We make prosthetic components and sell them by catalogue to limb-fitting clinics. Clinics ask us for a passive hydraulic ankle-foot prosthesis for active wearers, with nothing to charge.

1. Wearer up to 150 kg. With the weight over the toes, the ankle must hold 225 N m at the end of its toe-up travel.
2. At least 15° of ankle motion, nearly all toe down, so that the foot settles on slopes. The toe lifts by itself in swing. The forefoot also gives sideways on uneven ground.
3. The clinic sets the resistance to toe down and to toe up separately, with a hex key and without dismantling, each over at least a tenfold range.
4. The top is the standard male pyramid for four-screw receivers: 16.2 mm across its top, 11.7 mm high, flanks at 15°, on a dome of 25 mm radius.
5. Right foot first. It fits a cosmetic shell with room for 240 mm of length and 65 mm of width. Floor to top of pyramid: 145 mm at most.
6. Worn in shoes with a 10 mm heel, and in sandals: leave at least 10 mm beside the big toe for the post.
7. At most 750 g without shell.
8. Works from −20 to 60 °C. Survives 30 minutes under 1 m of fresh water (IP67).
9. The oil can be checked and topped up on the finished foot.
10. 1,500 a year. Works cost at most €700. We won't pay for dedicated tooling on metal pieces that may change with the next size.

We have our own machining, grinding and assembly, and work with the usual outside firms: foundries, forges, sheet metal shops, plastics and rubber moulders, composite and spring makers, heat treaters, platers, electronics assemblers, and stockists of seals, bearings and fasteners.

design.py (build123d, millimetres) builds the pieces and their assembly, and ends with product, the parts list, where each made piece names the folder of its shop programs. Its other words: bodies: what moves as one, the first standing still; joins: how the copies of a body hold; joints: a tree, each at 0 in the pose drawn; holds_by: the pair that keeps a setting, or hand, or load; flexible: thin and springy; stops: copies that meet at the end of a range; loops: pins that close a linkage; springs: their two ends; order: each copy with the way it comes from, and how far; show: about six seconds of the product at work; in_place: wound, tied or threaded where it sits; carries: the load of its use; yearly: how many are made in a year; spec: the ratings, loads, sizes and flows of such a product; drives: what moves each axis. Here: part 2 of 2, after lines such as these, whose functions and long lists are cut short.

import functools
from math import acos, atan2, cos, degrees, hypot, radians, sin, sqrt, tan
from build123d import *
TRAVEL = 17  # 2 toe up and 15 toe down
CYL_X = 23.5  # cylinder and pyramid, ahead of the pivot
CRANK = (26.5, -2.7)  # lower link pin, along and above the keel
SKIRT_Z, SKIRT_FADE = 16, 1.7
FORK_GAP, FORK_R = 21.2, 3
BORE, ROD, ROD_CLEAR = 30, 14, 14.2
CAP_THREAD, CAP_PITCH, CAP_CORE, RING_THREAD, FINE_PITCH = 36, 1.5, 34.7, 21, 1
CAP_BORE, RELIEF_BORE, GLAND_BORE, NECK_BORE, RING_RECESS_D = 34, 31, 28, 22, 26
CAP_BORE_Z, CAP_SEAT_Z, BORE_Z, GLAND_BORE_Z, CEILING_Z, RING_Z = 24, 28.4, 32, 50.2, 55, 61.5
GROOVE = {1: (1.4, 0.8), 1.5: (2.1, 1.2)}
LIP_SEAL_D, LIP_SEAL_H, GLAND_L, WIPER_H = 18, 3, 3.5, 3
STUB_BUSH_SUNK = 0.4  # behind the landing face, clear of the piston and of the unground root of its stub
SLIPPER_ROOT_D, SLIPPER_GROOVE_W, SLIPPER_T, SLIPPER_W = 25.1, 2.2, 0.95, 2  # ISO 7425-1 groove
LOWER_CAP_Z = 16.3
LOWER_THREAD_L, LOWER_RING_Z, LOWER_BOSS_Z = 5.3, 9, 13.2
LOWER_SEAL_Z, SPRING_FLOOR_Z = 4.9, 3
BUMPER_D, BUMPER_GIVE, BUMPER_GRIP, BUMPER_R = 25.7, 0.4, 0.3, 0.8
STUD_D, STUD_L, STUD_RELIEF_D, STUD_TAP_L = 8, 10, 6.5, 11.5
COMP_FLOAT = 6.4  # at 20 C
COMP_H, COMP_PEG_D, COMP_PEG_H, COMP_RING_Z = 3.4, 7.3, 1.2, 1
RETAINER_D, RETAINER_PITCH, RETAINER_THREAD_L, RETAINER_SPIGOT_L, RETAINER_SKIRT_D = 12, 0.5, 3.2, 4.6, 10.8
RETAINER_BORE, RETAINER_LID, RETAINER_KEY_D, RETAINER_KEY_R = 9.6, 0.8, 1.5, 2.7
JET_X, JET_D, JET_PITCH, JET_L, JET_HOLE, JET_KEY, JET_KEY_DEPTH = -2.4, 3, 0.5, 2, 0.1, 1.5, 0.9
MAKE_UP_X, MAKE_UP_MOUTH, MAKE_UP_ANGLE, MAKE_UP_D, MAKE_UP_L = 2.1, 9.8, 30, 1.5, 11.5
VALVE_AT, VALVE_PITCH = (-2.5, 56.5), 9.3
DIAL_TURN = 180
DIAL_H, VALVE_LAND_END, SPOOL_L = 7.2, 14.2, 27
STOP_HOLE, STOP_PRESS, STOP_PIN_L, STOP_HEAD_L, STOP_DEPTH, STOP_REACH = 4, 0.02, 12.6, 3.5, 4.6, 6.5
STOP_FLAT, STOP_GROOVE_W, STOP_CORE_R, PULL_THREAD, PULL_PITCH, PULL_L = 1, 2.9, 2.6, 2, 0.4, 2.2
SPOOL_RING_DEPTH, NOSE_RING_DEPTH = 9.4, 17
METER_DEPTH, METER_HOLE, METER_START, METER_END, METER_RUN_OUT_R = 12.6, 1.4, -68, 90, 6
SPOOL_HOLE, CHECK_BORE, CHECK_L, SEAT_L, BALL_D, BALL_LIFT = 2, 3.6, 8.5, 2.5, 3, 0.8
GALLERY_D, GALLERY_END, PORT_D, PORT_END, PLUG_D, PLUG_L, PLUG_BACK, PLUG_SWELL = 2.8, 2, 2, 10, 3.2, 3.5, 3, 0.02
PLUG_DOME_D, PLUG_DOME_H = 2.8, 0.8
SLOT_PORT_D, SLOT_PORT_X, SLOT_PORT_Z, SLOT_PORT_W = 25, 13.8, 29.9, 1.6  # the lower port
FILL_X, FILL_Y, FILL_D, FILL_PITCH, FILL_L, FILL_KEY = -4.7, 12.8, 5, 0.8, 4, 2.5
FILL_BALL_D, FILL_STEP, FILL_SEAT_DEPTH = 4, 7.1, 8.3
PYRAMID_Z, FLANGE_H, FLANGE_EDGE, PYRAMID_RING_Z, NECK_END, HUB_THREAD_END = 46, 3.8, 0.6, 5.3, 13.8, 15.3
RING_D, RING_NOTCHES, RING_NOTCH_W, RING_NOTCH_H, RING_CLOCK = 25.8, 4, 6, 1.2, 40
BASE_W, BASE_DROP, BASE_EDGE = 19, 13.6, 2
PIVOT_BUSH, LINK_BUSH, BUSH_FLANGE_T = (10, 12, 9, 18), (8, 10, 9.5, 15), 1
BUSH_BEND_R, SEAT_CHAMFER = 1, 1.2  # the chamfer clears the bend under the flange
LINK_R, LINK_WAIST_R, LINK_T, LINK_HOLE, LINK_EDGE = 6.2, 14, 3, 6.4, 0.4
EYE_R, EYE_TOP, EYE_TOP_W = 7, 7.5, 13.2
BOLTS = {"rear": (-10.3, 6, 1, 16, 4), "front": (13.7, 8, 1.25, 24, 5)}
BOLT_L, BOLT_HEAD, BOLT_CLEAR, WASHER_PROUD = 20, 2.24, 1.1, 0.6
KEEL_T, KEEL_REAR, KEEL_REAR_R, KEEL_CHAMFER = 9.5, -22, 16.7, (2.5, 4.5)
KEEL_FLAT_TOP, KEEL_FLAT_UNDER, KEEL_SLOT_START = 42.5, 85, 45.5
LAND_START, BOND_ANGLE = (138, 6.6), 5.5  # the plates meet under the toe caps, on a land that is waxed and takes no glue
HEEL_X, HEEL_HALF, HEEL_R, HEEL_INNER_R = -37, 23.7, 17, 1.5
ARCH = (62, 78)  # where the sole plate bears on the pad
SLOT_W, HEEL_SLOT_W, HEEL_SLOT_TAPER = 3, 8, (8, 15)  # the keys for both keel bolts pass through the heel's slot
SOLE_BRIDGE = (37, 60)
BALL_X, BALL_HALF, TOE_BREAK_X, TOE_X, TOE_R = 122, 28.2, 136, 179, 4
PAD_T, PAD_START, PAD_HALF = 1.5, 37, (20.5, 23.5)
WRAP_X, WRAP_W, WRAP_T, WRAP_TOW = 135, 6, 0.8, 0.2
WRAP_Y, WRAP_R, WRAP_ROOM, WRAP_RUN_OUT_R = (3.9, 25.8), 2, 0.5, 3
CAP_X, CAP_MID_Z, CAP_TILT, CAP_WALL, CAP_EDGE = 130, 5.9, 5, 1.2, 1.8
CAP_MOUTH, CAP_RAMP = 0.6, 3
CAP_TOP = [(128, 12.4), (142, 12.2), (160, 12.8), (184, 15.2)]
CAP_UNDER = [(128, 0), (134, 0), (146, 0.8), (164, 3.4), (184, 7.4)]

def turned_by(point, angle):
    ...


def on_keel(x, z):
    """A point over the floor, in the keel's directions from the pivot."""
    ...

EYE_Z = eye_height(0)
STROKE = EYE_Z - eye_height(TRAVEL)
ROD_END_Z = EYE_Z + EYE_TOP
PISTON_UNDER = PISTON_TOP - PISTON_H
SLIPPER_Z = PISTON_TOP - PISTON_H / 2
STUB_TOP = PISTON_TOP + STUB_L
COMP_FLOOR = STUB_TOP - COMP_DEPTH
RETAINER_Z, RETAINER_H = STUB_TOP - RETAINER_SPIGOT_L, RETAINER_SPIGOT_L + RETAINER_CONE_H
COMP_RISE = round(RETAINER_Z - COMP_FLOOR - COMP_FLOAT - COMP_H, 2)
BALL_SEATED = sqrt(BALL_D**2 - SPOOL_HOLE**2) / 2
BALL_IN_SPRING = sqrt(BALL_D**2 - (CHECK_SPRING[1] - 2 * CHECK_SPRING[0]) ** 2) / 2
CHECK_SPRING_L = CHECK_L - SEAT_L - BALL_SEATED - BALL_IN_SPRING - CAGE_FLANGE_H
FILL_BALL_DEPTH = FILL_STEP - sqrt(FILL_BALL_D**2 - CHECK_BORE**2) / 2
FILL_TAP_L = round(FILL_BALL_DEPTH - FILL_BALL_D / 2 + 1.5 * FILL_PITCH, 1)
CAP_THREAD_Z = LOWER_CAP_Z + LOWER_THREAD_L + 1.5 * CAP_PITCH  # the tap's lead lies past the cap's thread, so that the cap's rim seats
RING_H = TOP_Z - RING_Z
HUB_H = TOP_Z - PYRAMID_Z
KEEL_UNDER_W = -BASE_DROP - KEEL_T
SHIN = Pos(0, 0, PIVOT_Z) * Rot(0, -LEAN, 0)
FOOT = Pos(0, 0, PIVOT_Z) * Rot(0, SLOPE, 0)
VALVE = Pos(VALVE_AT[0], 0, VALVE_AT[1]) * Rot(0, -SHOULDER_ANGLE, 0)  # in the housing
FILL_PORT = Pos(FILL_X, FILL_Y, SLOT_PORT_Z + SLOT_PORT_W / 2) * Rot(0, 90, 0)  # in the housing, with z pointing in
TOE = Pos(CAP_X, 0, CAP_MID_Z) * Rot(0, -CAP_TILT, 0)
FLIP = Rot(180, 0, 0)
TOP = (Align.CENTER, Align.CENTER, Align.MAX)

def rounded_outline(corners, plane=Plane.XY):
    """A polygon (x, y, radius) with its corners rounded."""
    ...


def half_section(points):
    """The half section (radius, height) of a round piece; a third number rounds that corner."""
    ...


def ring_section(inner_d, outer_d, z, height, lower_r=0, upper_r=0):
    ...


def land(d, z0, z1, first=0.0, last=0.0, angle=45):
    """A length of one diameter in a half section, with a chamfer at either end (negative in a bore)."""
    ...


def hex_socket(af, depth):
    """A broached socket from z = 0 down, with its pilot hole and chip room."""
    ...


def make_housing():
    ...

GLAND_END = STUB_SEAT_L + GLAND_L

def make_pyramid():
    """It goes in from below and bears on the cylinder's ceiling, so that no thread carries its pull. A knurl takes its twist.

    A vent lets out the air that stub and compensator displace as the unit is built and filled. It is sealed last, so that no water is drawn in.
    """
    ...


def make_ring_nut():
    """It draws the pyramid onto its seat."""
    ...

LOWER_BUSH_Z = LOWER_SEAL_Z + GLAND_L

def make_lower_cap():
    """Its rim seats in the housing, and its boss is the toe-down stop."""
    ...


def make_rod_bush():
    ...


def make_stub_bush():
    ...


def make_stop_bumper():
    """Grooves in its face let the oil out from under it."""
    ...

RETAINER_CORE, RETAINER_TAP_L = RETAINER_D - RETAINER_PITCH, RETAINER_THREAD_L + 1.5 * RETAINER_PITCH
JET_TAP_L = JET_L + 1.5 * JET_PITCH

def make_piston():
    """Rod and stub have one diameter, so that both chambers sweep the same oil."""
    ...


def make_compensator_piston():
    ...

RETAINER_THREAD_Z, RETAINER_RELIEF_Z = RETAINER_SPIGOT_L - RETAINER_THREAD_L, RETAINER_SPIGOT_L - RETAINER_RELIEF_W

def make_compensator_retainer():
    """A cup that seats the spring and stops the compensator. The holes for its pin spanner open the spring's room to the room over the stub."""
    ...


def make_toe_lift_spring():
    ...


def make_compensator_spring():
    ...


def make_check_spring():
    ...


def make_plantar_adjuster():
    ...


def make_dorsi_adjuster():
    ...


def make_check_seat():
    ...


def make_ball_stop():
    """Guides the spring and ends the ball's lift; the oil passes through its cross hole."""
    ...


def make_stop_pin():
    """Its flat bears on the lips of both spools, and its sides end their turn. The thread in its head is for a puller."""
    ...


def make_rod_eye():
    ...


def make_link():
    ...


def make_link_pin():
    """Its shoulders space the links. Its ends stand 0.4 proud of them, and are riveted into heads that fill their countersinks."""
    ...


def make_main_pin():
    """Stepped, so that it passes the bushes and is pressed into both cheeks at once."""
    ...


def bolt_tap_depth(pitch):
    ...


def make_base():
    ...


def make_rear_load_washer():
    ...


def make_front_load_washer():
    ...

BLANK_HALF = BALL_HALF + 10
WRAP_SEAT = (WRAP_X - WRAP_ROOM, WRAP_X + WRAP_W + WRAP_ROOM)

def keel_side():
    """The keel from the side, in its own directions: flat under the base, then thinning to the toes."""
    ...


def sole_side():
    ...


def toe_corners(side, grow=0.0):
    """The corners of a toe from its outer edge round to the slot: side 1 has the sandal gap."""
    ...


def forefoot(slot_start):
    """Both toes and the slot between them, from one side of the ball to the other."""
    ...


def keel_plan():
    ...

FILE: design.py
def sole_plan():
    wide, slot, (start, end) = HEEL_SLOT_W / 2, SLOT_W / 2, HEEL_SLOT_TAPER
    heel = [(ARCH[0], HEEL_HALF, 100), (HEEL_X + 0.1, HEEL_HALF, HEEL_R), (HEEL_X + 0.1, wide, HEEL_INNER_R), (start, wide, 8), (end, slot, 8), (SOLE_BRIDGE[0], slot, slot - 0.01)]
    return rounded_outline([*forefoot(SOLE_BRIDGE[1]), *heel, *[(x, -y, r) for x, y, r in heel[::-1]]])


def wrap_windows(start, end):
    """One window between the toes and one outside each; what stands between them are the seats of the wraps."""
    length, outer = end - start + 2 * WRAP_RUN_OUT_R, WRAP_Y[1] + WRAP_Y[0]
    with BuildSketch() as windows:
        with Locations(*[((start + end) / 2, y) for y in (-outer, 0, outer)]):
            RectangleRounded(length, 2 * WRAP_Y[0], WRAP_RUN_OUT_R)
    return windows.sketch


def keel_windows():
    return wrap_windows(*(on_keel(x, LAND_START[1] + WRAP_R)[0] for x in WRAP_SEAT))


def sole_windows():
    return wrap_windows(*WRAP_SEAT)


def plate_blank(side, windows, up):
    """A plate before its outline is cut. The edges of the windows are rounded on its top (up = 1) or its underside (-1)."""
    with BuildPart() as blank:
        extrude(Pos(0, -BLANK_HALF, 0) * side, amount=2 * BLANK_HALF, dir=(0, 1, 0))
        extrude(windows, amount=30, both=True, mode=Mode.SUBTRACT)
        skin = next(face for face in blank.faces() if face.inner_wires() and up * face.normal_at().Z > 0)
        fillet(skin.inner_wires().edges(), WRAP_R)
    return blank.part


def make_keel():
    with BuildPart() as keel:
        add(plate_blank(keel_side(), keel_windows(), 1))
        extrude(keel_plan(), amount=30, both=True, mode=Mode.INTERSECT)
        for x, d, _, outer, thickness in BOLTS.values():
            with Locations(Pos(x, 0, KEEL_UNDER_W) * FLIP):
                CounterBoreHole(round(d * BOLT_CLEAR, 1) / 2, outer / 2 + 0.1, thickness - WASHER_PROUD, KEEL_T)
    return keel.part


def make_sole_plate():
    with BuildPart() as sole:
        add(plate_blank(sole_side(), sole_windows(), -1))
        extrude(sole_plan(), amount=30, both=True, mode=Mode.INTERSECT)
    return sole.part


PAD_L = KEEL_FLAT_UNDER - PAD_START


def pad_corners():
    """Slit like the keel that it is bonded to."""
    half = [(0, PAD_HALF[0], 1), (PAD_L, PAD_HALF[1], 1), (PAD_L, HEEL_SLOT_W / 4, 1), (KEEL_SLOT_START - PAD_START, HEEL_SLOT_W / 4, 1.5)]
    return [(x, -y, r) for x, y, r in half] + half[::-1]


def make_arch_pad():
    with BuildPart() as pad:
        extrude(rounded_outline(pad_corners()), amount=PAD_T, dir=(0, 0, 1))
    return pad.part


# ---- Toe caps, along their own axis from the mouth
def on_toe(x, z):
    return turned_by((x - CAP_X, z - CAP_MID_Z), -CAP_TILT)


def plates_side(grow=0.0):
    """Both plates from the side, between the keel's top and the sole's underside."""
    top = Pos(0, 0, grow) * (FOOT * keel_side()).edges().filter_by(GeomType.BSPLINE).sort_by(SortBy.LENGTH)[-1]
    under = Pos(0, 0, -grow) * sole_side().edges().sort_by(SortBy.LENGTH)[-1]
    ends = [sorted((e @ 0, e @ 1), key=lambda p: p.X) for e in (top, under)]
    return TOE.inverse() * Face(Wire([top, under, *(Edge.make_line(a, b) for a, b in zip(*ends))]))


@functools.cache
def toe_plates(side):
    """The room that both plates take at one toe."""
    back = CAP_X - 7
    corners = toe_corners(side)
    plan = [(back, corners[0][1], 0), *corners, (back, corners[-1][1], 0)]
    with BuildPart() as room:
        extrude(TOE.inverse() * rounded_outline(plan), amount=20, both=True)
        extrude(plates_side(), amount=BALL_HALF + 1, both=True, mode=Mode.INTERSECT)
    return room.part


@functools.cache
def wrap_body(side, grow):
    """The seat of a wrap, grown all round by so much."""
    inner, outer = WRAP_Y
    with BuildPart() as band:
        extrude(plates_side(grow), amount=BALL_HALF + 1, both=True)
        with Locations((WRAP_X - CAP_X, side * (inner + outer) / 2, 0)):
            Box(WRAP_W, outer - inner + 2 * grow, 30, align=(Align.MIN, Align.CENTER, Align.CENTER), mode=Mode.INTERSECT)
        skins = band.faces().filter_by(GeomType.EXTRUSION)
        fillet([e for e in skins.edges() if e.bounding_box().size.X > 0.1], WRAP_R + grow)
    return band.part


def toe_wrap(side):
    """Wound wet and taut round both plates."""
    with BuildPart() as wrap:
        add(wrap_body(side, WRAP_T))
        add(wrap_body(side, 0), mode=Mode.SUBTRACT)
    return wrap.part


@functools.cache
def toe_pocket(side):
    """The cap's glue fills what the wrap leaves of its seat."""
    with BuildPart() as pocket:
        add(toe_plates(side))
        add(wrap_body(side, WRAP_T))
    return pocket.part


@functools.cache
def toe_body(side):
    corners = [(x - CAP_X + 0.2, y, r) for x, y, r in toe_corners(side, CAP_WALL)]
    top, under = [[on_toe(*p) for p in points] for points in (CAP_TOP, CAP_UNDER)]
    with BuildPart() as cap:
        with BuildSketch(Plane.XZ):
            with BuildLine():
                Spline(*top)
                Line(top[-1], under[-1])
                Spline(*under)
                Line(under[0], top[0])
            make_face()
        extrude(amount=BALL_HALF + 3, both=True)
        extrude(rounded_outline([(0, corners[0][1], 0), *corners, (0, corners[-1][1], 0)]), amount=15, both=True, mode=Mode.INTERSECT)
        skins = cap.faces().filter_by(GeomType.EXTRUSION)
        fillet([e for e in skins.edges() if e.center().X > 0.1], CAP_EDGE)
        mouth = cap.faces().sort_by(Axis.X)[0]
        chamfer(mouth.edges(), CAP_MOUTH, CAP_RAMP, reference=mouth)
    return cap.part


def toe_cap(side):
    with BuildPart() as cap:
        add(toe_body(side))
        add(toe_pocket(side), mode=Mode.SUBTRACT)
    return cap.part


def make_big_toe_cap():
    return toe_cap(1)


def make_outer_toe_cap():
    return toe_cap(-1)


# ---- Bought parts. The bushes have the sizes that they take once pressed in
def flanged_bush(bore, outer, length, flange):
    """From the face that its flange bears on, inward along -z."""
    with BuildPart() as bush:
        revolve(half_section([(bore / 2, BUSH_FLANGE_T - length), *land(outer, BUSH_FLANGE_T - length, 0, 0.3)[:-1], (outer / 2, 0, BUSH_BEND_R),
                              *land(flange, 0, BUSH_FLANGE_T), (bore / 2, BUSH_FLANGE_T, BUSH_BEND_R + BUSH_FLANGE_T)]), Axis.Z)
    return bush.part


def sleeve(inner, outer, length):
    with BuildPart() as tube:
        revolve(ring_section(inner, outer, 0, length), Axis.Z)
    return tube.part


def oring(bore, cord):
    with BuildPart() as ring:
        Torus((bore + cord) / 2, cord / 2)
    return ring.part


def lip_seal():
    """A U-cup, open toward +z; its lips are drawn as they are before fitting."""
    inner, outer, high = ROD / 2, LIP_SEAL_D / 2, LIP_SEAL_H
    with BuildPart() as seal:
        revolve(half_section([(inner, 0), (outer, 0), (outer + 0.15, high), (outer - 0.5, high), ((inner + outer) / 2, high / 2), (inner + 0.5, high), (inner - 0.25, high)]), Axis.Z)
    return seal.part


def wiper():
    inner, outer = ROD / 2, LIP_SEAL_D / 2
    with BuildPart() as ring:
        revolve(half_section([(inner - 0.2, 0), (inner + 0.4, 0), (inner + 1, 0.8), (outer - 0.5, 0), (outer, 0), (outer, WIPER_H), (inner + 0.2, WIPER_H)]), Axis.Z)
    return ring.part


def ball(d):
    with BuildPart() as sphere:
        Sphere(d / 2)
    return sphere.part


def orifice():
    """It lets the oil's expansion through, and at most a thirtieth of a heel strike's flow."""
    with BuildPart() as jet:
        revolve(half_section([(0, -JET_L), *land(JET_D, -JET_L, 0, 0.3, 0.2), (0, 0)]), Axis.Z)
        add(hex_socket(JET_KEY, JET_KEY_DEPTH), mode=Mode.SUBTRACT)
        Cylinder(JET_HOLE / 2, JET_L, align=TOP, mode=Mode.SUBTRACT)
    return jet.part


def countersunk_bolt(d, key):
    head = BOLT_HEAD * d
    with BuildPart() as bolt:
        revolve(half_section([(0, -BOLT_L), *land(d, -BOLT_L, (d - head) / 2, d / 10), (head / 2, 0), (0, 0)]), Axis.Z)
        with BuildSketch():
            RegularPolygon(key / 2, 6, major_radius=False)
        extrude(amount=-0.4 * d, mode=Mode.SUBTRACT)
    return bolt.part


def set_screw():
    with BuildPart() as screw:
        revolve(half_section([(0, -FILL_L), *land(FILL_D, -FILL_L, 0, 0.6), (0, 0)]), Axis.Z)
        with BuildSketch():
            RegularPolygon(FILL_KEY / 2, 6, major_radius=False)
        extrude(amount=-0.4 * FILL_L, mode=Mode.SUBTRACT)
    return screw.part


def expander_plug():
    """From its outer face inward; the head of its pin stands proud of the back."""
    with BuildPart() as plug:
        with BuildSketch(Plane.XZ):
            with BuildLine():
                Polyline((0, -PLUG_DOME_H), (0, PLUG_L), *land(PLUG_D + PLUG_SWELL, 0, PLUG_L)[::-1], (PLUG_DOME_D / 2, 0))
                TangentArc((0, -PLUG_DOME_H), (PLUG_DOME_D / 2, 0), tangent=(1, 0))
            make_face()
        revolve(axis=Axis.Z)
    return plug.part


# ---- Places
def cylinder(z):
    return SHIN * Pos(CYL_X, 0, z)


def piston_at(z):
    return cylinder(ROD_END_Z + z)


def spool(side, depth=0.0):
    return SHIN * VALVE * Pos(0, side * VALVE_PITCH / 2, -depth)


def gallery(depth, behind):
    """On a cross hole between the spools, with z pointing forward."""
    return SHIN * VALVE * Pos(-behind, 0, -depth) * Rot(0, 90, 0)


def flanks(place):
    """Both side faces of a lug, with z pointing out."""
    return [place * Pos(0, side * BASE_W / 2, 0) * Rot(-90 * side, 0, 0) for side in (-1, 1)]


def under_keel(which):
    return FOOT * Pos(BOLTS[which][0], 0, KEEL_UNDER_W - WASHER_PROUD)


CRANK_PIN = FOOT * Pos(CRANK[0], 0, CRANK[1])
EYE = cylinder(EYE_Z)
FILL = SHIN * FILL_PORT
ACROSS = Rot(-90, 0, 0)
# The mouth of each check valve's bore, with z pointing in
MOUTHS = {"plantar": spool(1, SPOOL_L), "dorsi": spool(-1, SPOOL_L), "make-up": piston_at(COMP_FLOOR) * Pos(MAKE_UP_X, 0, 0) * FLIP, "fill": FILL * Pos(0, 0, FILL_SEAT_DEPTH)}
# The face that each ball seats on, with z along the flow; the dorsi valve is fitted the other way up
SEATS = {name: mouth * (Pos(0, 0, CHECK_L) * FLIP if name == "dorsi" else Pos(0, 0, SEAT_L)) for name, mouth in MOUTHS.items()}
SPRING_START = BALL_SEATED + BALL_IN_SPRING
LINKS = [Plane(CRANK_PIN.position + (0, side * (FORK_GAP + LINK_T) / 2, 0), EYE.position - CRANK_PIN.position, (0, 1, 0)).location for side in (-1, 1)]

if __name__ == "__main__":
    link, pin, check_seat, check_spring = make_link(), make_link_pin(), make_check_seat(), make_check_spring()
    pivot_bush, link_bush, rod_seal = flanged_bush(*PIVOT_BUSH), flanged_bush(*LINK_BUSH), lip_seal()
    spool_ring, nose_ring, check_ball, ball_stop = oring(5, 1), oring(4.2, 1), ball(BALL_D), make_ball_stop()
    half_groove = GROOVE[1.5][0] / 2
    assembly = Compound(children=[
        FOOT * make_keel(),  # Keel-1
        make_sole_plate(),  # Sole plate-1
        FOOT * Pos(PAD_START, 0, KEEL_UNDER_W - PAD_T) * make_arch_pad(),  # Arch pad-1
        TOE * toe_wrap(1),  # Big toe wrap-1
        TOE * toe_wrap(-1),  # Outer toe wrap-1
        TOE * make_big_toe_cap(),  # Big toe cap-1
        TOE * make_outer_toe_cap(),  # Outer toe cap-1
        FOOT * make_base(),  # Base-1
        under_keel("rear") * make_rear_load_washer(),  # Rear load washer-1
        under_keel("front") * make_front_load_washer(),  # Front load washer-1
        under_keel("rear") * FLIP * countersunk_bolt(6, 4),  # Rear keel bolt, thread lock-1
        under_keel("front") * FLIP * countersunk_bolt(8, 5),  # Front keel bolt, thread lock-1
        *[place * pivot_bush for place in flanks(FOOT)],  # Pivot bush
        *[place * link_bush for place in flanks(CRANK_PIN) + flanks(EYE)],  # Link bush
        *[place * link for place in LINKS],  # Link
        *[place * ACROSS * pin for place in (CRANK_PIN, EYE)],  # Link pin
        SHIN * make_housing(),  # Housing-1
        SHIN * ACROSS * make_main_pin(),  # Main pin-1
        cylinder(PYRAMID_Z) * make_pyramid(),  # Pyramid-1
        cylinder(PYRAMID_Z + PYRAMID_RING_Z + half_groove) * oring(25, 1.5),  # Pyramid O-ring-1
        cylinder(RING_Z) * Rot(0, 0, RING_CLOCK) * make_ring_nut(),  # Ring nut-1
        cylinder(PYRAMID_Z - BUMPER_GIVE) * make_stop_bumper(),  # Stop bumper-1
        cylinder(LOWER_CAP_Z) * make_lower_cap(),  # Lower cap-1
        cylinder(LOWER_CAP_Z + LOWER_RING_Z + half_groove) * oring(31, 1.5),  # Cap O-ring-1
        cylinder(LOWER_CAP_Z + LOWER_SEAL_Z) * rod_seal,  # Rod seal-1
        cylinder(PYRAMID_Z + GLAND_END) * FLIP * rod_seal,  # Rod seal-2
        cylinder(LOWER_CAP_Z) * wiper(),  # Rod wiper-1
        cylinder(LOWER_CAP_Z + LOWER_BUSH_Z) * make_rod_bush(),  # Rod bush-1
        cylinder(PYRAMID_Z + STUB_BUSH_SUNK) * make_stub_bush(),  # Stub bush-1
        cylinder(LOWER_CAP_Z + SPRING_FLOOR_Z) * make_toe_lift_spring(),  # Toe-lift spring-1
        piston_at(0) * make_piston(),  # Piston-1
        piston_at(SLIPPER_Z - SLIPPER_W / 2) * sleeve(BORE - 2 * SLIPPER_T, BORE, SLIPPER_W),  # Piston seal-1
        piston_at(SLIPPER_Z) * oring(25, 1.8),  # Piston O-ring-1
        EYE * make_rod_eye(),  # Rod eye-1
        piston_at(COMP_FLOOR) * Pos(JET_X, 0, 0) * orifice(),  # Orifice-1
        piston_at(COMP_FLOOR + COMP_FLOAT) * make_compensator_piston(),  # Compensator piston-1
        piston_at(COMP_FLOOR + COMP_FLOAT + COMP_RING_Z + GROOVE[1][0] / 2) * oring(9, 1),  # Compensator O-ring-1
        piston_at(COMP_FLOOR + COMP_FLOAT + COMP_H) * make_compensator_spring(),  # Compensator spring-1
        piston_at(RETAINER_Z) * make_compensator_retainer(),  # Compensator retainer-1
        spool(1) * make_plantar_adjuster(),  # Plantar adjuster-1
        spool(-1) * make_dorsi_adjuster(),  # Dorsi adjuster-1
        *[spool(side, SPOOL_RING_DEPTH) * spool_ring for side in (1, -1)],  # Spool O-ring
        *[spool(side, NOSE_RING_DEPTH) * nose_ring for side in (1, -1)],  # Nose O-ring
        *[mouth * check_seat for mouth in MOUTHS.values()],  # Check seat
        *[seat * Pos(0, 0, BALL_SEATED) * check_ball for seat in SEATS.values()],  # Check ball
        *[seat * Pos(0, 0, SPRING_START) * check_spring for seat in SEATS.values()],  # Check spring
        *[seat * Pos(0, 0, CHECK_L - SEAT_L) * FLIP * ball_stop for seat in SEATS.values()],  # Ball stop
        gallery(STOP_DEPTH, STOP_PIN_L - STOP_REACH) * make_stop_pin(),  # Stop pin-1
        gallery(METER_DEPTH, PLUG_BACK + PLUG_L) * expander_plug(),  # Gallery plug-1
        FILL * Pos(0, 0, FILL_BALL_DEPTH) * ball(FILL_BALL_D),  # Fill ball-1
        FILL * Pos(0, 0, FILL_BALL_DEPTH - FILL_BALL_D / 2 - FILL_L) * FLIP * set_screw(),  # Fill screw-1
    ])


def at(place, x=0.0, y=0.0, z=0.0):
    return [round(v, 3) for v in (place * Pos(x, y, z)).position]


def way(place, sign=1):
    return [round(sign * v, 5) for v in Plane(place).z_dir]


def made(name, material, finish, **more):
    return {name: {"folder": name.lower().replace(" ", "_").replace("-", "_"), "material": material, "finish": finish, **more}}


def thread(male, d, pitch, start, end):
    return {"male": male, "d": d, "pitch": pitch, "from": list(start), "to": list(end)}


def coaxial(male, d, pitch, z0, z1, x=0):
    return thread(male, d, pitch, (x, 0, z0), (x, 0, z1))


def put(name, direction=None, travel=30):
    return {"put": [name], "from": direction, "travel": travel} if direction else {"put": [name]}


ALLOY, STAINLESS = "aluminium 7075-T6", "stainless steel 316"

HARD_STAINLESS = "stainless steel 420"
TITANIUM = "titanium grade 2"
LAMINATE = "carbon fibre laminate"
URETHANE = "rubber NBR"
UP, DOWN, LEFT, RIGHT = way(SHIN), way(SHIN, -1), [0, 1, 0], [0, -1, 0]
SPOOL_OUT, SPOOL_IN, BEHIND = way(spool(0)), way(spool(0), -1), way(gallery(0, 0), -1)
FILL_OUT, UNDER, TOE_WAY = way(FILL, -1), way(FOOT, -1), way(TOE * Rot(0, 90, 0))
USER_KG, PEAK_BAR, STOP_NM = 150, 170, 225  # at this pressure the oil alone holds the rated moment
LOWER_PORT, UPPER_PORT = at(SHIN, CYL_X - RELIEF_BORE / 2 - 1, 0, SLOT_PORT_Z + SLOT_PORT_W / 2), at(gallery(METER_DEPTH, -6))
# Each check valve: its number, the body and the piece that it sits in
CHECKS = {"plantar": (1, "plantar valve", "Plantar adjuster-1"), "dorsi": (2, "dorsi valve", "Dorsi adjuster-1"), "make-up": (3, "piston", "Piston-1"), "fill": (4, "shin", "Housing-1")}


def check_parts(name):
    return [f"{piece}-{CHECKS[name][0]}" for piece in ("Check seat", "Check spring", "Ball stop")]


def check_steps(name):
    inside = ["Ball stop", "Check spring", "Check ball"][::-1 if name == "dorsi" else 1]
    return [put(f"{piece}-{CHECKS[name][0]}", way(MOUTHS[name], -1), 50) for piece in (*inside, "Check seat")]


def valve_group(name):
    k, _, adjuster = CHECKS[name]
    return {"group": name, "steps": [put(adjuster), put(f"Spool O-ring-{k}", SPOOL_IN), put(f"Nose O-ring-{k}", SPOOL_IN), *check_steps(name)]}


product = {
    "name": "Hydraulic ankle-foot prosthesis",
    "yearly": 1500,
    "pieces": {
        **made("Keel", LAMINATE, "#3c3d40 plastic"),
        **made("Sole plate", LAMINATE, "#3c3d40 plastic"),
        **made("Arch pad", URETHANE, "black rubber"),
        **made("Big toe cap", URETHANE, "#1c2026 plastic"),
        **made("Outer toe cap", URETHANE, "#1c2026 plastic"),
        **made("Base", TITANIUM, "titanium", threads=[coaxial(False, d, p, -BASE_DROP, bolt_tap_depth(p) - BASE_DROP, x) for x, d, p, *_ in BOLTS.values()]),
        **made("Rear load washer", STAINLESS, "stainless steel"),
        **made("Front load washer", STAINLESS, "stainless steel"),
        **made("Link", HARD_STAINLESS, "stainless steel"),
        **made("Link pin", HARD_STAINLESS, "stainless steel", set=True),
        **made("Main pin", HARD_STAINLESS, "stainless steel"),
        **made("Housing", ALLOY, "#26252a anodised", threads=[
            coaxial(False, CAP_THREAD, CAP_PITCH, SKIRT_Z, CAP_THREAD_Z, CYL_X), thread(False, FILL_D, FILL_PITCH, at(FILL_PORT), at(FILL_PORT, z=FILL_TAP_L))]),
        **made("Pyramid", HARD_STAINLESS, "stainless steel", threads=[coaxial(True, RING_THREAD, FINE_PITCH, HUB_H, HUB_THREAD_END)]),
        **made("Ring nut", STAINLESS, "stainless steel", threads=[coaxial(False, RING_THREAD, FINE_PITCH, 0, RING_H)]),
        **made("Lower cap", ALLOY, "#26252a anodised", threads=[coaxial(True, CAP_THREAD, CAP_PITCH, 0, LOWER_THREAD_L)]),
        **made("Rod bush", "phosphor bronze", "bronze"),
        **made("Stub bush", "phosphor bronze", "bronze"),
        **made("Stop bumper", "TPU", "black rubber"),  # 95 Shore A
        **made("Piston", HARD_STAINLESS, "stainless steel", threads=[
            coaxial(False, STUD_D, FINE_PITCH, 0, STUD_TAP_L), coaxial(False, JET_D, JET_PITCH, COMP_FLOOR, COMP_FLOOR - JET_TAP_L, JET_X),
            coaxial(False, RETAINER_D, RETAINER_PITCH, STUB_TOP, STUB_TOP - RETAINER_TAP_L)]),
        **made("Rod eye", HARD_STAINLESS, "stainless steel", threads=[coaxial(True, STUD_D, FINE_PITCH, EYE_TOP + STUD_L, EYE_TOP + 1.5 * FINE_PITCH)]),
        **made("Compensator piston", "phosphor bronze", "bronze"),
        **made("Compensator retainer", "stainless steel 303", "stainless steel", threads=[coaxial(True, RETAINER_D, RETAINER_PITCH, RETAINER_THREAD_Z, RETAINER_RELIEF_Z)]),
        **made("Plantar adjuster", HARD_STAINLESS, "stainless steel"),
        **made("Dorsi adjuster", HARD_STAINLESS, "stainless steel"),
        **made("Check seat", STAINLESS, "stainless steel"),
        **made("Ball stop", "stainless steel 303", "stainless steel"),
        **made("Stop pin", HARD_STAINLESS, "stainless steel", threads=[coaxial(False, PULL_THREAD, PULL_PITCH, 0, PULL_L)]),
        **made("Toe-lift spring", "spring steel", "steel"),
        **made("Compensator spring", "spring steel", "steel"),
        **made("Check spring", "spring steel", "steel"),
        "Rear keel bolt, thread lock": {"bought": f"ISO10642 M6x{BOLT_L}", "finish": "stainless steel"},
        "Front keel bolt, thread lock": {"bought": f"ISO10642 M8x{BOLT_L}", "finish": "stainless steel"},
        **{f"{name} bush": {"bought": f"flanged plain bush {bore} x {outer} x {length}, wrapped bronze with a woven PTFE liner, 150 MPa alternating",
                            "material": "phosphor bronze", "finish": "#9a9894 plastic", "grams": grams}
           for name, (bore, outer, length, _), grams in (("Pivot", PIVOT_BUSH, 4), ("Link", LINK_BUSH, 3))},
        **{f"{name} toe wrap": {"bought": f"flat carbon tow {WRAP_W} x {WRAP_TOW}, {WRAP_T / WRAP_TOW:.0f} turns wound wet in epoxy", "material": "fabric", "finish": "#3c3d40 plastic", "grams": 0.5}
           for name in ("Big", "Outer")},
        "Fill screw": {"bought": f"ISO4026 M{FILL_D}x{FILL_L}", "finish": "stainless steel"},
        "Fill ball": {"bought": f"BALL {FILL_BALL_D}", "finish": "stainless steel"},
        "Rod seal": {"bought": f"U-cup rod seal {ROD} x {LIP_SEAL_D} x {LIP_SEAL_H}, polyurethane", "material": "TPU", "finish": "blue rubber", "grams": 0.3},
        "Rod wiper": {"bought": f"rod wiper {ROD} x {LIP_SEAL_D} x {WIPER_H}, NBR on a steel ring", "material": "rubber NBR", "finish": "black rubber", "grams": 0.5},
        "Piston seal": {"bought": "slipper piston seal 30 x 25.1 x 2.2, carbon-filled PTFE, 400 bar", "material": "PTFE", "finish": "black plastic", "grams": 0.4, "flexible": True},
        "Piston O-ring": {"bought": "ORING 25x1.8", "material": "rubber NBR"},  # it presses the slipper out, and does not slide
        "Pyramid O-ring": {"bought": "ORING 25x1.5", "material": "rubber NBR"},
        "Cap O-ring": {"bought": "ORING 31x1.5", "material": "rubber NBR"},  # 90 Shore A, so that the oil doesn't press it into the spigot's play
        "Compensator O-ring": {"bought": "ORING 9x1", "material": "rubber NBR"},
        "Spool O-ring": {"bought": "ORING 5x1", "material": "rubber NBR"},
        "Nose O-ring": {"bought": "ORING 4.2x1", "material": "rubber NBR"},
        "Orifice": {"bought": "jewel orifice 0.1 mm with a 40 micron screen, in an M3 x 2 set screw", "material": "stainless steel 303", "finish": "stainless steel", "grams": 0.1,
                    "threads": [coaxial(True, JET_D, JET_PITCH, -JET_L, 0)]},
        "Check ball": {"bought": "BALL 3"},
        "Gallery plug": {"bought": "taper-pin expander plug 3.2 x 3.5, stainless, 350 bar", "material": "stainless steel 303", "finish": "stainless steel", "grams": 0.2},
    },
    "bodies": {
        "foot": ["Keel-1", "Sole plate-1", "Base-1"],
        "shin": ["Housing-1", "Main pin-1", "Pyramid-1", "Pyramid O-ring-1", "Ring nut-1", "Stop bumper-1", "Lower cap-1", "Cap O-ring-1",
                 "Rod seal-1", "Rod seal-2", "Rod wiper-1", "Rod bush-1", "Stub bush-1", "Toe-lift spring-1", "Stop pin-1", "Gallery plug-1",
                 "Fill screw-1", "Fill ball-1", *check_parts("fill")],
        "piston": ["Piston-1", "Piston seal-1", "Piston O-ring-1", "Rod eye-1", "Link bush-3", "Link bush-4", "Orifice-1", "Compensator spring-1",
                   "Compensator retainer-1", *check_parts("make-up")],
        "links": ["Link-1", "Link-2", "Link pin-1", "Link pin-2"],
        "compensator": ["Compensator piston-1", "Compensator O-ring-1"],
        "plantar valve": ["Plantar adjuster-1", "Spool O-ring-1", "Nose O-ring-1", *check_parts("plantar")],
        "dorsi valve": ["Dorsi adjuster-1", "Spool O-ring-2", "Nose O-ring-2", *check_parts("dorsi")],
        **{f"{name} ball": [f"Check ball-{k}"] for name, (k, _, _) in CHECKS.items()},
    },
    # Lower cap, ring nut, rod eye, retainer, orifice and fill screw are screwed in with thread lock, which is no join here
    "joins": [
        ["Sole plate-1", "Keel-1", "glue"], ["Arch pad-1", "Keel-1", "glue"],
        *[[cap, plate, "glue"] for cap in ("Big toe cap-1", "Outer toe cap-1") for plate in ("Keel-1", "Sole plate-1")],
        *[[wrap, plate, "glue"] for wrap in ("Big toe wrap-1", "Outer toe wrap-1") for plate in ("Keel-1", "Sole plate-1")],
        *[[f"{bush} bush-{k}", "Base-1", "press"] for bush in ("Pivot", "Link") for k in (1, 2)],
        *[[f"Link bush-{k}", "Rod eye-1", "press"] for k in (3, 4)],
        *[[f"Link pin-{j}", f"Link-{k}", how] for j in (1, 2) for k in (1, 2) for how in ("press", "stake")],
        ["Main pin-1", "Housing-1", "press"], ["Pyramid-1", "Housing-1", "press"], ["Stop pin-1", "Housing-1", "press"],
        ["Gallery plug-1", "Housing-1", "press"],  # its taper pin swells it into the wall, which holds and seals it; drawn swollen, in one piece
        ["Rod bush-1", "Lower cap-1", "press"], ["Rod wiper-1", "Lower cap-1", "press"], ["Stub bush-1", "Pyramid-1", "press"], ["Stop bumper-1", "Pyramid-1", "press"],
        *[[f"Check seat-{k}", holder, "press"] for k, _, holder in CHECKS.values()],
    ],
    "joints": [
        {"name": "ankle", "type": "hinge", "on": "foot", "moves": "shin", "at": at(SHIN), "axis": RIGHT, "range": [0, TRAVEL]},
        {"name": "link", "type": "hinge", "on": "foot", "moves": "links", "at": at(CRANK_PIN), "axis": RIGHT},
        {"name": "piston", "type": "slide", "on": "shin", "moves": "piston", "at": at(EYE), "axis": DOWN, "range": [0, round(STROKE, 2)]},
        {"name": "compensator", "type": "slide", "on": "piston", "moves": "compensator", "at": at(piston_at(COMP_FLOOR)), "axis": UP,
         "range": [-COMP_FLOAT, COMP_RISE]},
        {"name": "plantar damping", "type": "hinge", "on": "shin", "moves": "plantar valve", "at": at(spool(1)), "axis": SPOOL_IN, "range": [0, DIAL_TURN],
         "holds_by": ["Spool O-ring-1", "Housing-1"]},
        {"name": "dorsi damping", "type": "hinge", "on": "shin", "moves": "dorsi valve", "at": at(spool(-1)), "axis": SPOOL_OUT, "range": [0, DIAL_TURN],
         "holds_by": ["Spool O-ring-2", "Housing-1"]},
        *[{"name": f"{name} check", "type": "slide", "on": body, "moves": f"{name} ball", "at": at(SEATS[name]), "axis": way(SEATS[name]), "range": [0, BALL_LIFT]}
          for name, (_, body, _) in CHECKS.items()],
    ],
    "loops": [{"between": ["links", "piston"], "at": at(EYE), "axis": RIGHT}],
    "stops": [
        {"joint": "ankle", "at": 0, "between": ["Piston-1", "Stop bumper-1"]},  # 1 degree further, the piston lands on the pyramid's foot
        {"joint": "ankle", "at": TRAVEL, "between": ["Piston-1", "Lower cap-1"]},
        {"joint": "compensator", "at": -COMP_FLOAT, "between": ["Compensator piston-1", "Piston-1"]},
        {"joint": "compensator", "at": COMP_RISE, "between": ["Compensator piston-1", "Compensator retainer-1"]},
        *[{"joint": f"{name.lower()} damping", "at": end, "between": [f"{name} adjuster-1", "Stop pin-1"]} for name in ("Plantar", "Dorsi") for end in (0, DIAL_TURN)],
        *[{"joint": f"{name} check", "at": 0, "between": [f"Check ball-{k}", holder if name == "dorsi" else f"Check seat-{k}"]} for name, (k, _, holder) in CHECKS.items()],
        *[{"joint": f"{name} check", "at": BALL_LIFT, "between": [f"Check ball-{k}", f"Ball stop-{k}"]} for name, (k, _, _) in CHECKS.items()],
    ],
    "springs": [
        {"copy": "Toe-lift spring-1", "from": ["shin", at(cylinder(LOWER_CAP_Z + SPRING_FLOOR_Z))], "to": ["piston", at(piston_at(PISTON_UNDER))]},
        {"copy": "Compensator spring-1", "from": ["compensator", at(piston_at(COMP_FLOOR + COMP_FLOAT + COMP_H))], "to": ["piston", at(piston_at(RETAINER_Z + RETAINER_H - RETAINER_LID))]},
        *[{"copy": f"Check spring-{k}", "from": [f"{name} ball", at(SEATS[name], z=SPRING_START)], "to": [body, at(SEATS[name], z=SPRING_START + CHECK_SPRING_L)]}
          for name, (k, body, _) in CHECKS.items()],
    ],
    "order": [
        valve_group("plantar"),
        valve_group("dorsi"),
        {"group": "pyramid", "steps": [put("Pyramid-1"), put("Rod seal-2", DOWN), put("Stub bush-1", DOWN), put("Stop bumper-1", DOWN), put("Pyramid O-ring-1", UP)]},
        {"group": "lower cap", "steps": [put("Lower cap-1"), put("Rod seal-1", UP), put("Rod bush-1", UP), put("Rod wiper-1", DOWN), put("Cap O-ring-1", UP)]},
        {"group": "eye", "steps": [put("Rod eye-1"), put("Link bush-3", RIGHT), put("Link bush-4", LEFT)]},
        # A bullet in the rod's thread leads it through the cap's seal. A collet holds the piston's head while the eye is screwed on, which keeps cap and spring on
        {"group": "cartridge", "steps": [
            put("Piston-1"), put("Orifice-1", UP), *check_steps("make-up"),
            {"group": "compensator", "steps": [put("Compensator piston-1"), put("Compensator O-ring-1", UP)]}, put("@compensator", UP),
            put("Compensator spring-1", UP), put("Compensator retainer-1", UP), put("Toe-lift spring-1", DOWN), put("@lower cap", DOWN), put("@eye", DOWN),
            put("Link pin-2", LEFT), put("Piston O-ring-1", UP), put("Piston seal-1", UP)]},  # the slipper is stretched over a cone, then sized in a sleeve
        {"group": "base", "steps": [
            put("Base-1"), put("Pivot bush-1", RIGHT), put("Pivot bush-2", LEFT), put("Link bush-1", RIGHT), put("Link bush-2", LEFT), put("Link pin-1", LEFT)]},
        {"group": "ankle", "steps": [
            put("Housing-1"), put("@plantar", SPOOL_OUT), put("@dorsi", SPOOL_OUT), put("Stop pin-1", BEHIND), put("Gallery plug-1", BEHIND), *check_steps("fill"),
            # A nest on the pyramid's flanks keeps them square to the pivot while it is pressed in
            put("@pyramid", DOWN, 95), put("@cartridge", DOWN, 80),
            # The filler's needle lifts the fill valve's ball and draws a vacuum. Silicone oil of 20 cSt is pressed in until the compensator meets its upper
            # stop, and 0.44 ml is drawn back at 20 C, which leaves 8.2 ml. A finished foot is gauged and topped up in the same way; the oil is no piece
            put("Fill ball-1", FILL_OUT), put("Fill screw-1", FILL_OUT), put("@base", DOWN, 50), put("Main pin-1", LEFT, 50),
            # The pins are riveted toe down, where the upper one stands clear of the cheeks
            *[{"put": [f"Link-{k}"], "path": [[0, side * (LINK_T + 0.5), 0], [40 * v for v in DOWN]]} for k, side in ((1, -1), (2, 1))],
            # At the toe-up stop and 20 C, a bead of two-part polyurethane sealant in the gap round the hub shuts the vent. The nut covers it,
            # and it cures before the ankle is moved; the sealant is no piece
            put("Ring nut-1", UP)]},
        put("Keel-1"), put("@ankle", way(FOOT)), put("Rear load washer-1", UNDER), put("Front load washer-1", UNDER),
        put("Rear keel bolt, thread lock-1", UNDER), put("Front keel bolt, thread lock-1", UNDER), put("Arch pad-1", UNDER), put("Sole plate-1", [0, 0, -1]),
        # A clamp holds the plates shut on their waxed land until the glue and the wraps have cured
        *[{"put": [f"{name} toe wrap-1"], "in_place": "wound"} for name in ("Big", "Outer")],
        put("Big toe cap-1", TOE_WAY, 55), put("Outer toe cap-1", TOE_WAY, 55),
    ],
    "show": [
        {"move": {"plantar damping": 120, "dorsi damping": 90}, "seconds": 1},
        {"move": {"ankle": TRAVEL}, "seconds": 1}, {"move": {"ankle": 0}, "seconds": 1.5},
        {"move": {"ankle": TRAVEL}, "seconds": 1}, {"move": {"ankle": 0}, "seconds": 1.5},
    ],
    "drives": [],  # passive: the wearer's weight drives the ankle, and a spring returns it
    "carries": [{"on": ["Pyramid-1"], "newtons": round(USER_KG * 9.81)}],
    "spec": {
        "grams": 700,
        "celsius": [-20, 60],
        "ip": 67,
        "loads": [{"in": "Housing-1", "bar": PEAK_BAR}, {"joint": "ankle", "newton_metres": STOP_NM}],
        "flows": [
            {"of": "silicone oil", "bar": PEAK_BAR, "in": LOWER_PORT, "out": UPPER_PORT, "open": {"plantar damping": DIAL_TURN, "plantar check": BALL_LIFT},
             "shut": {"plantar check": 0}, "bore": 0.5},
            {"of": "silicone oil", "bar": PEAK_BAR, "in": UPPER_PORT, "out": LOWER_PORT, "open": {"dorsi damping": DIAL_TURN, "dorsi check": BALL_LIFT},
             "shut": {"dorsi check": 0}, "bore": 0.5},
        ],
    },
}
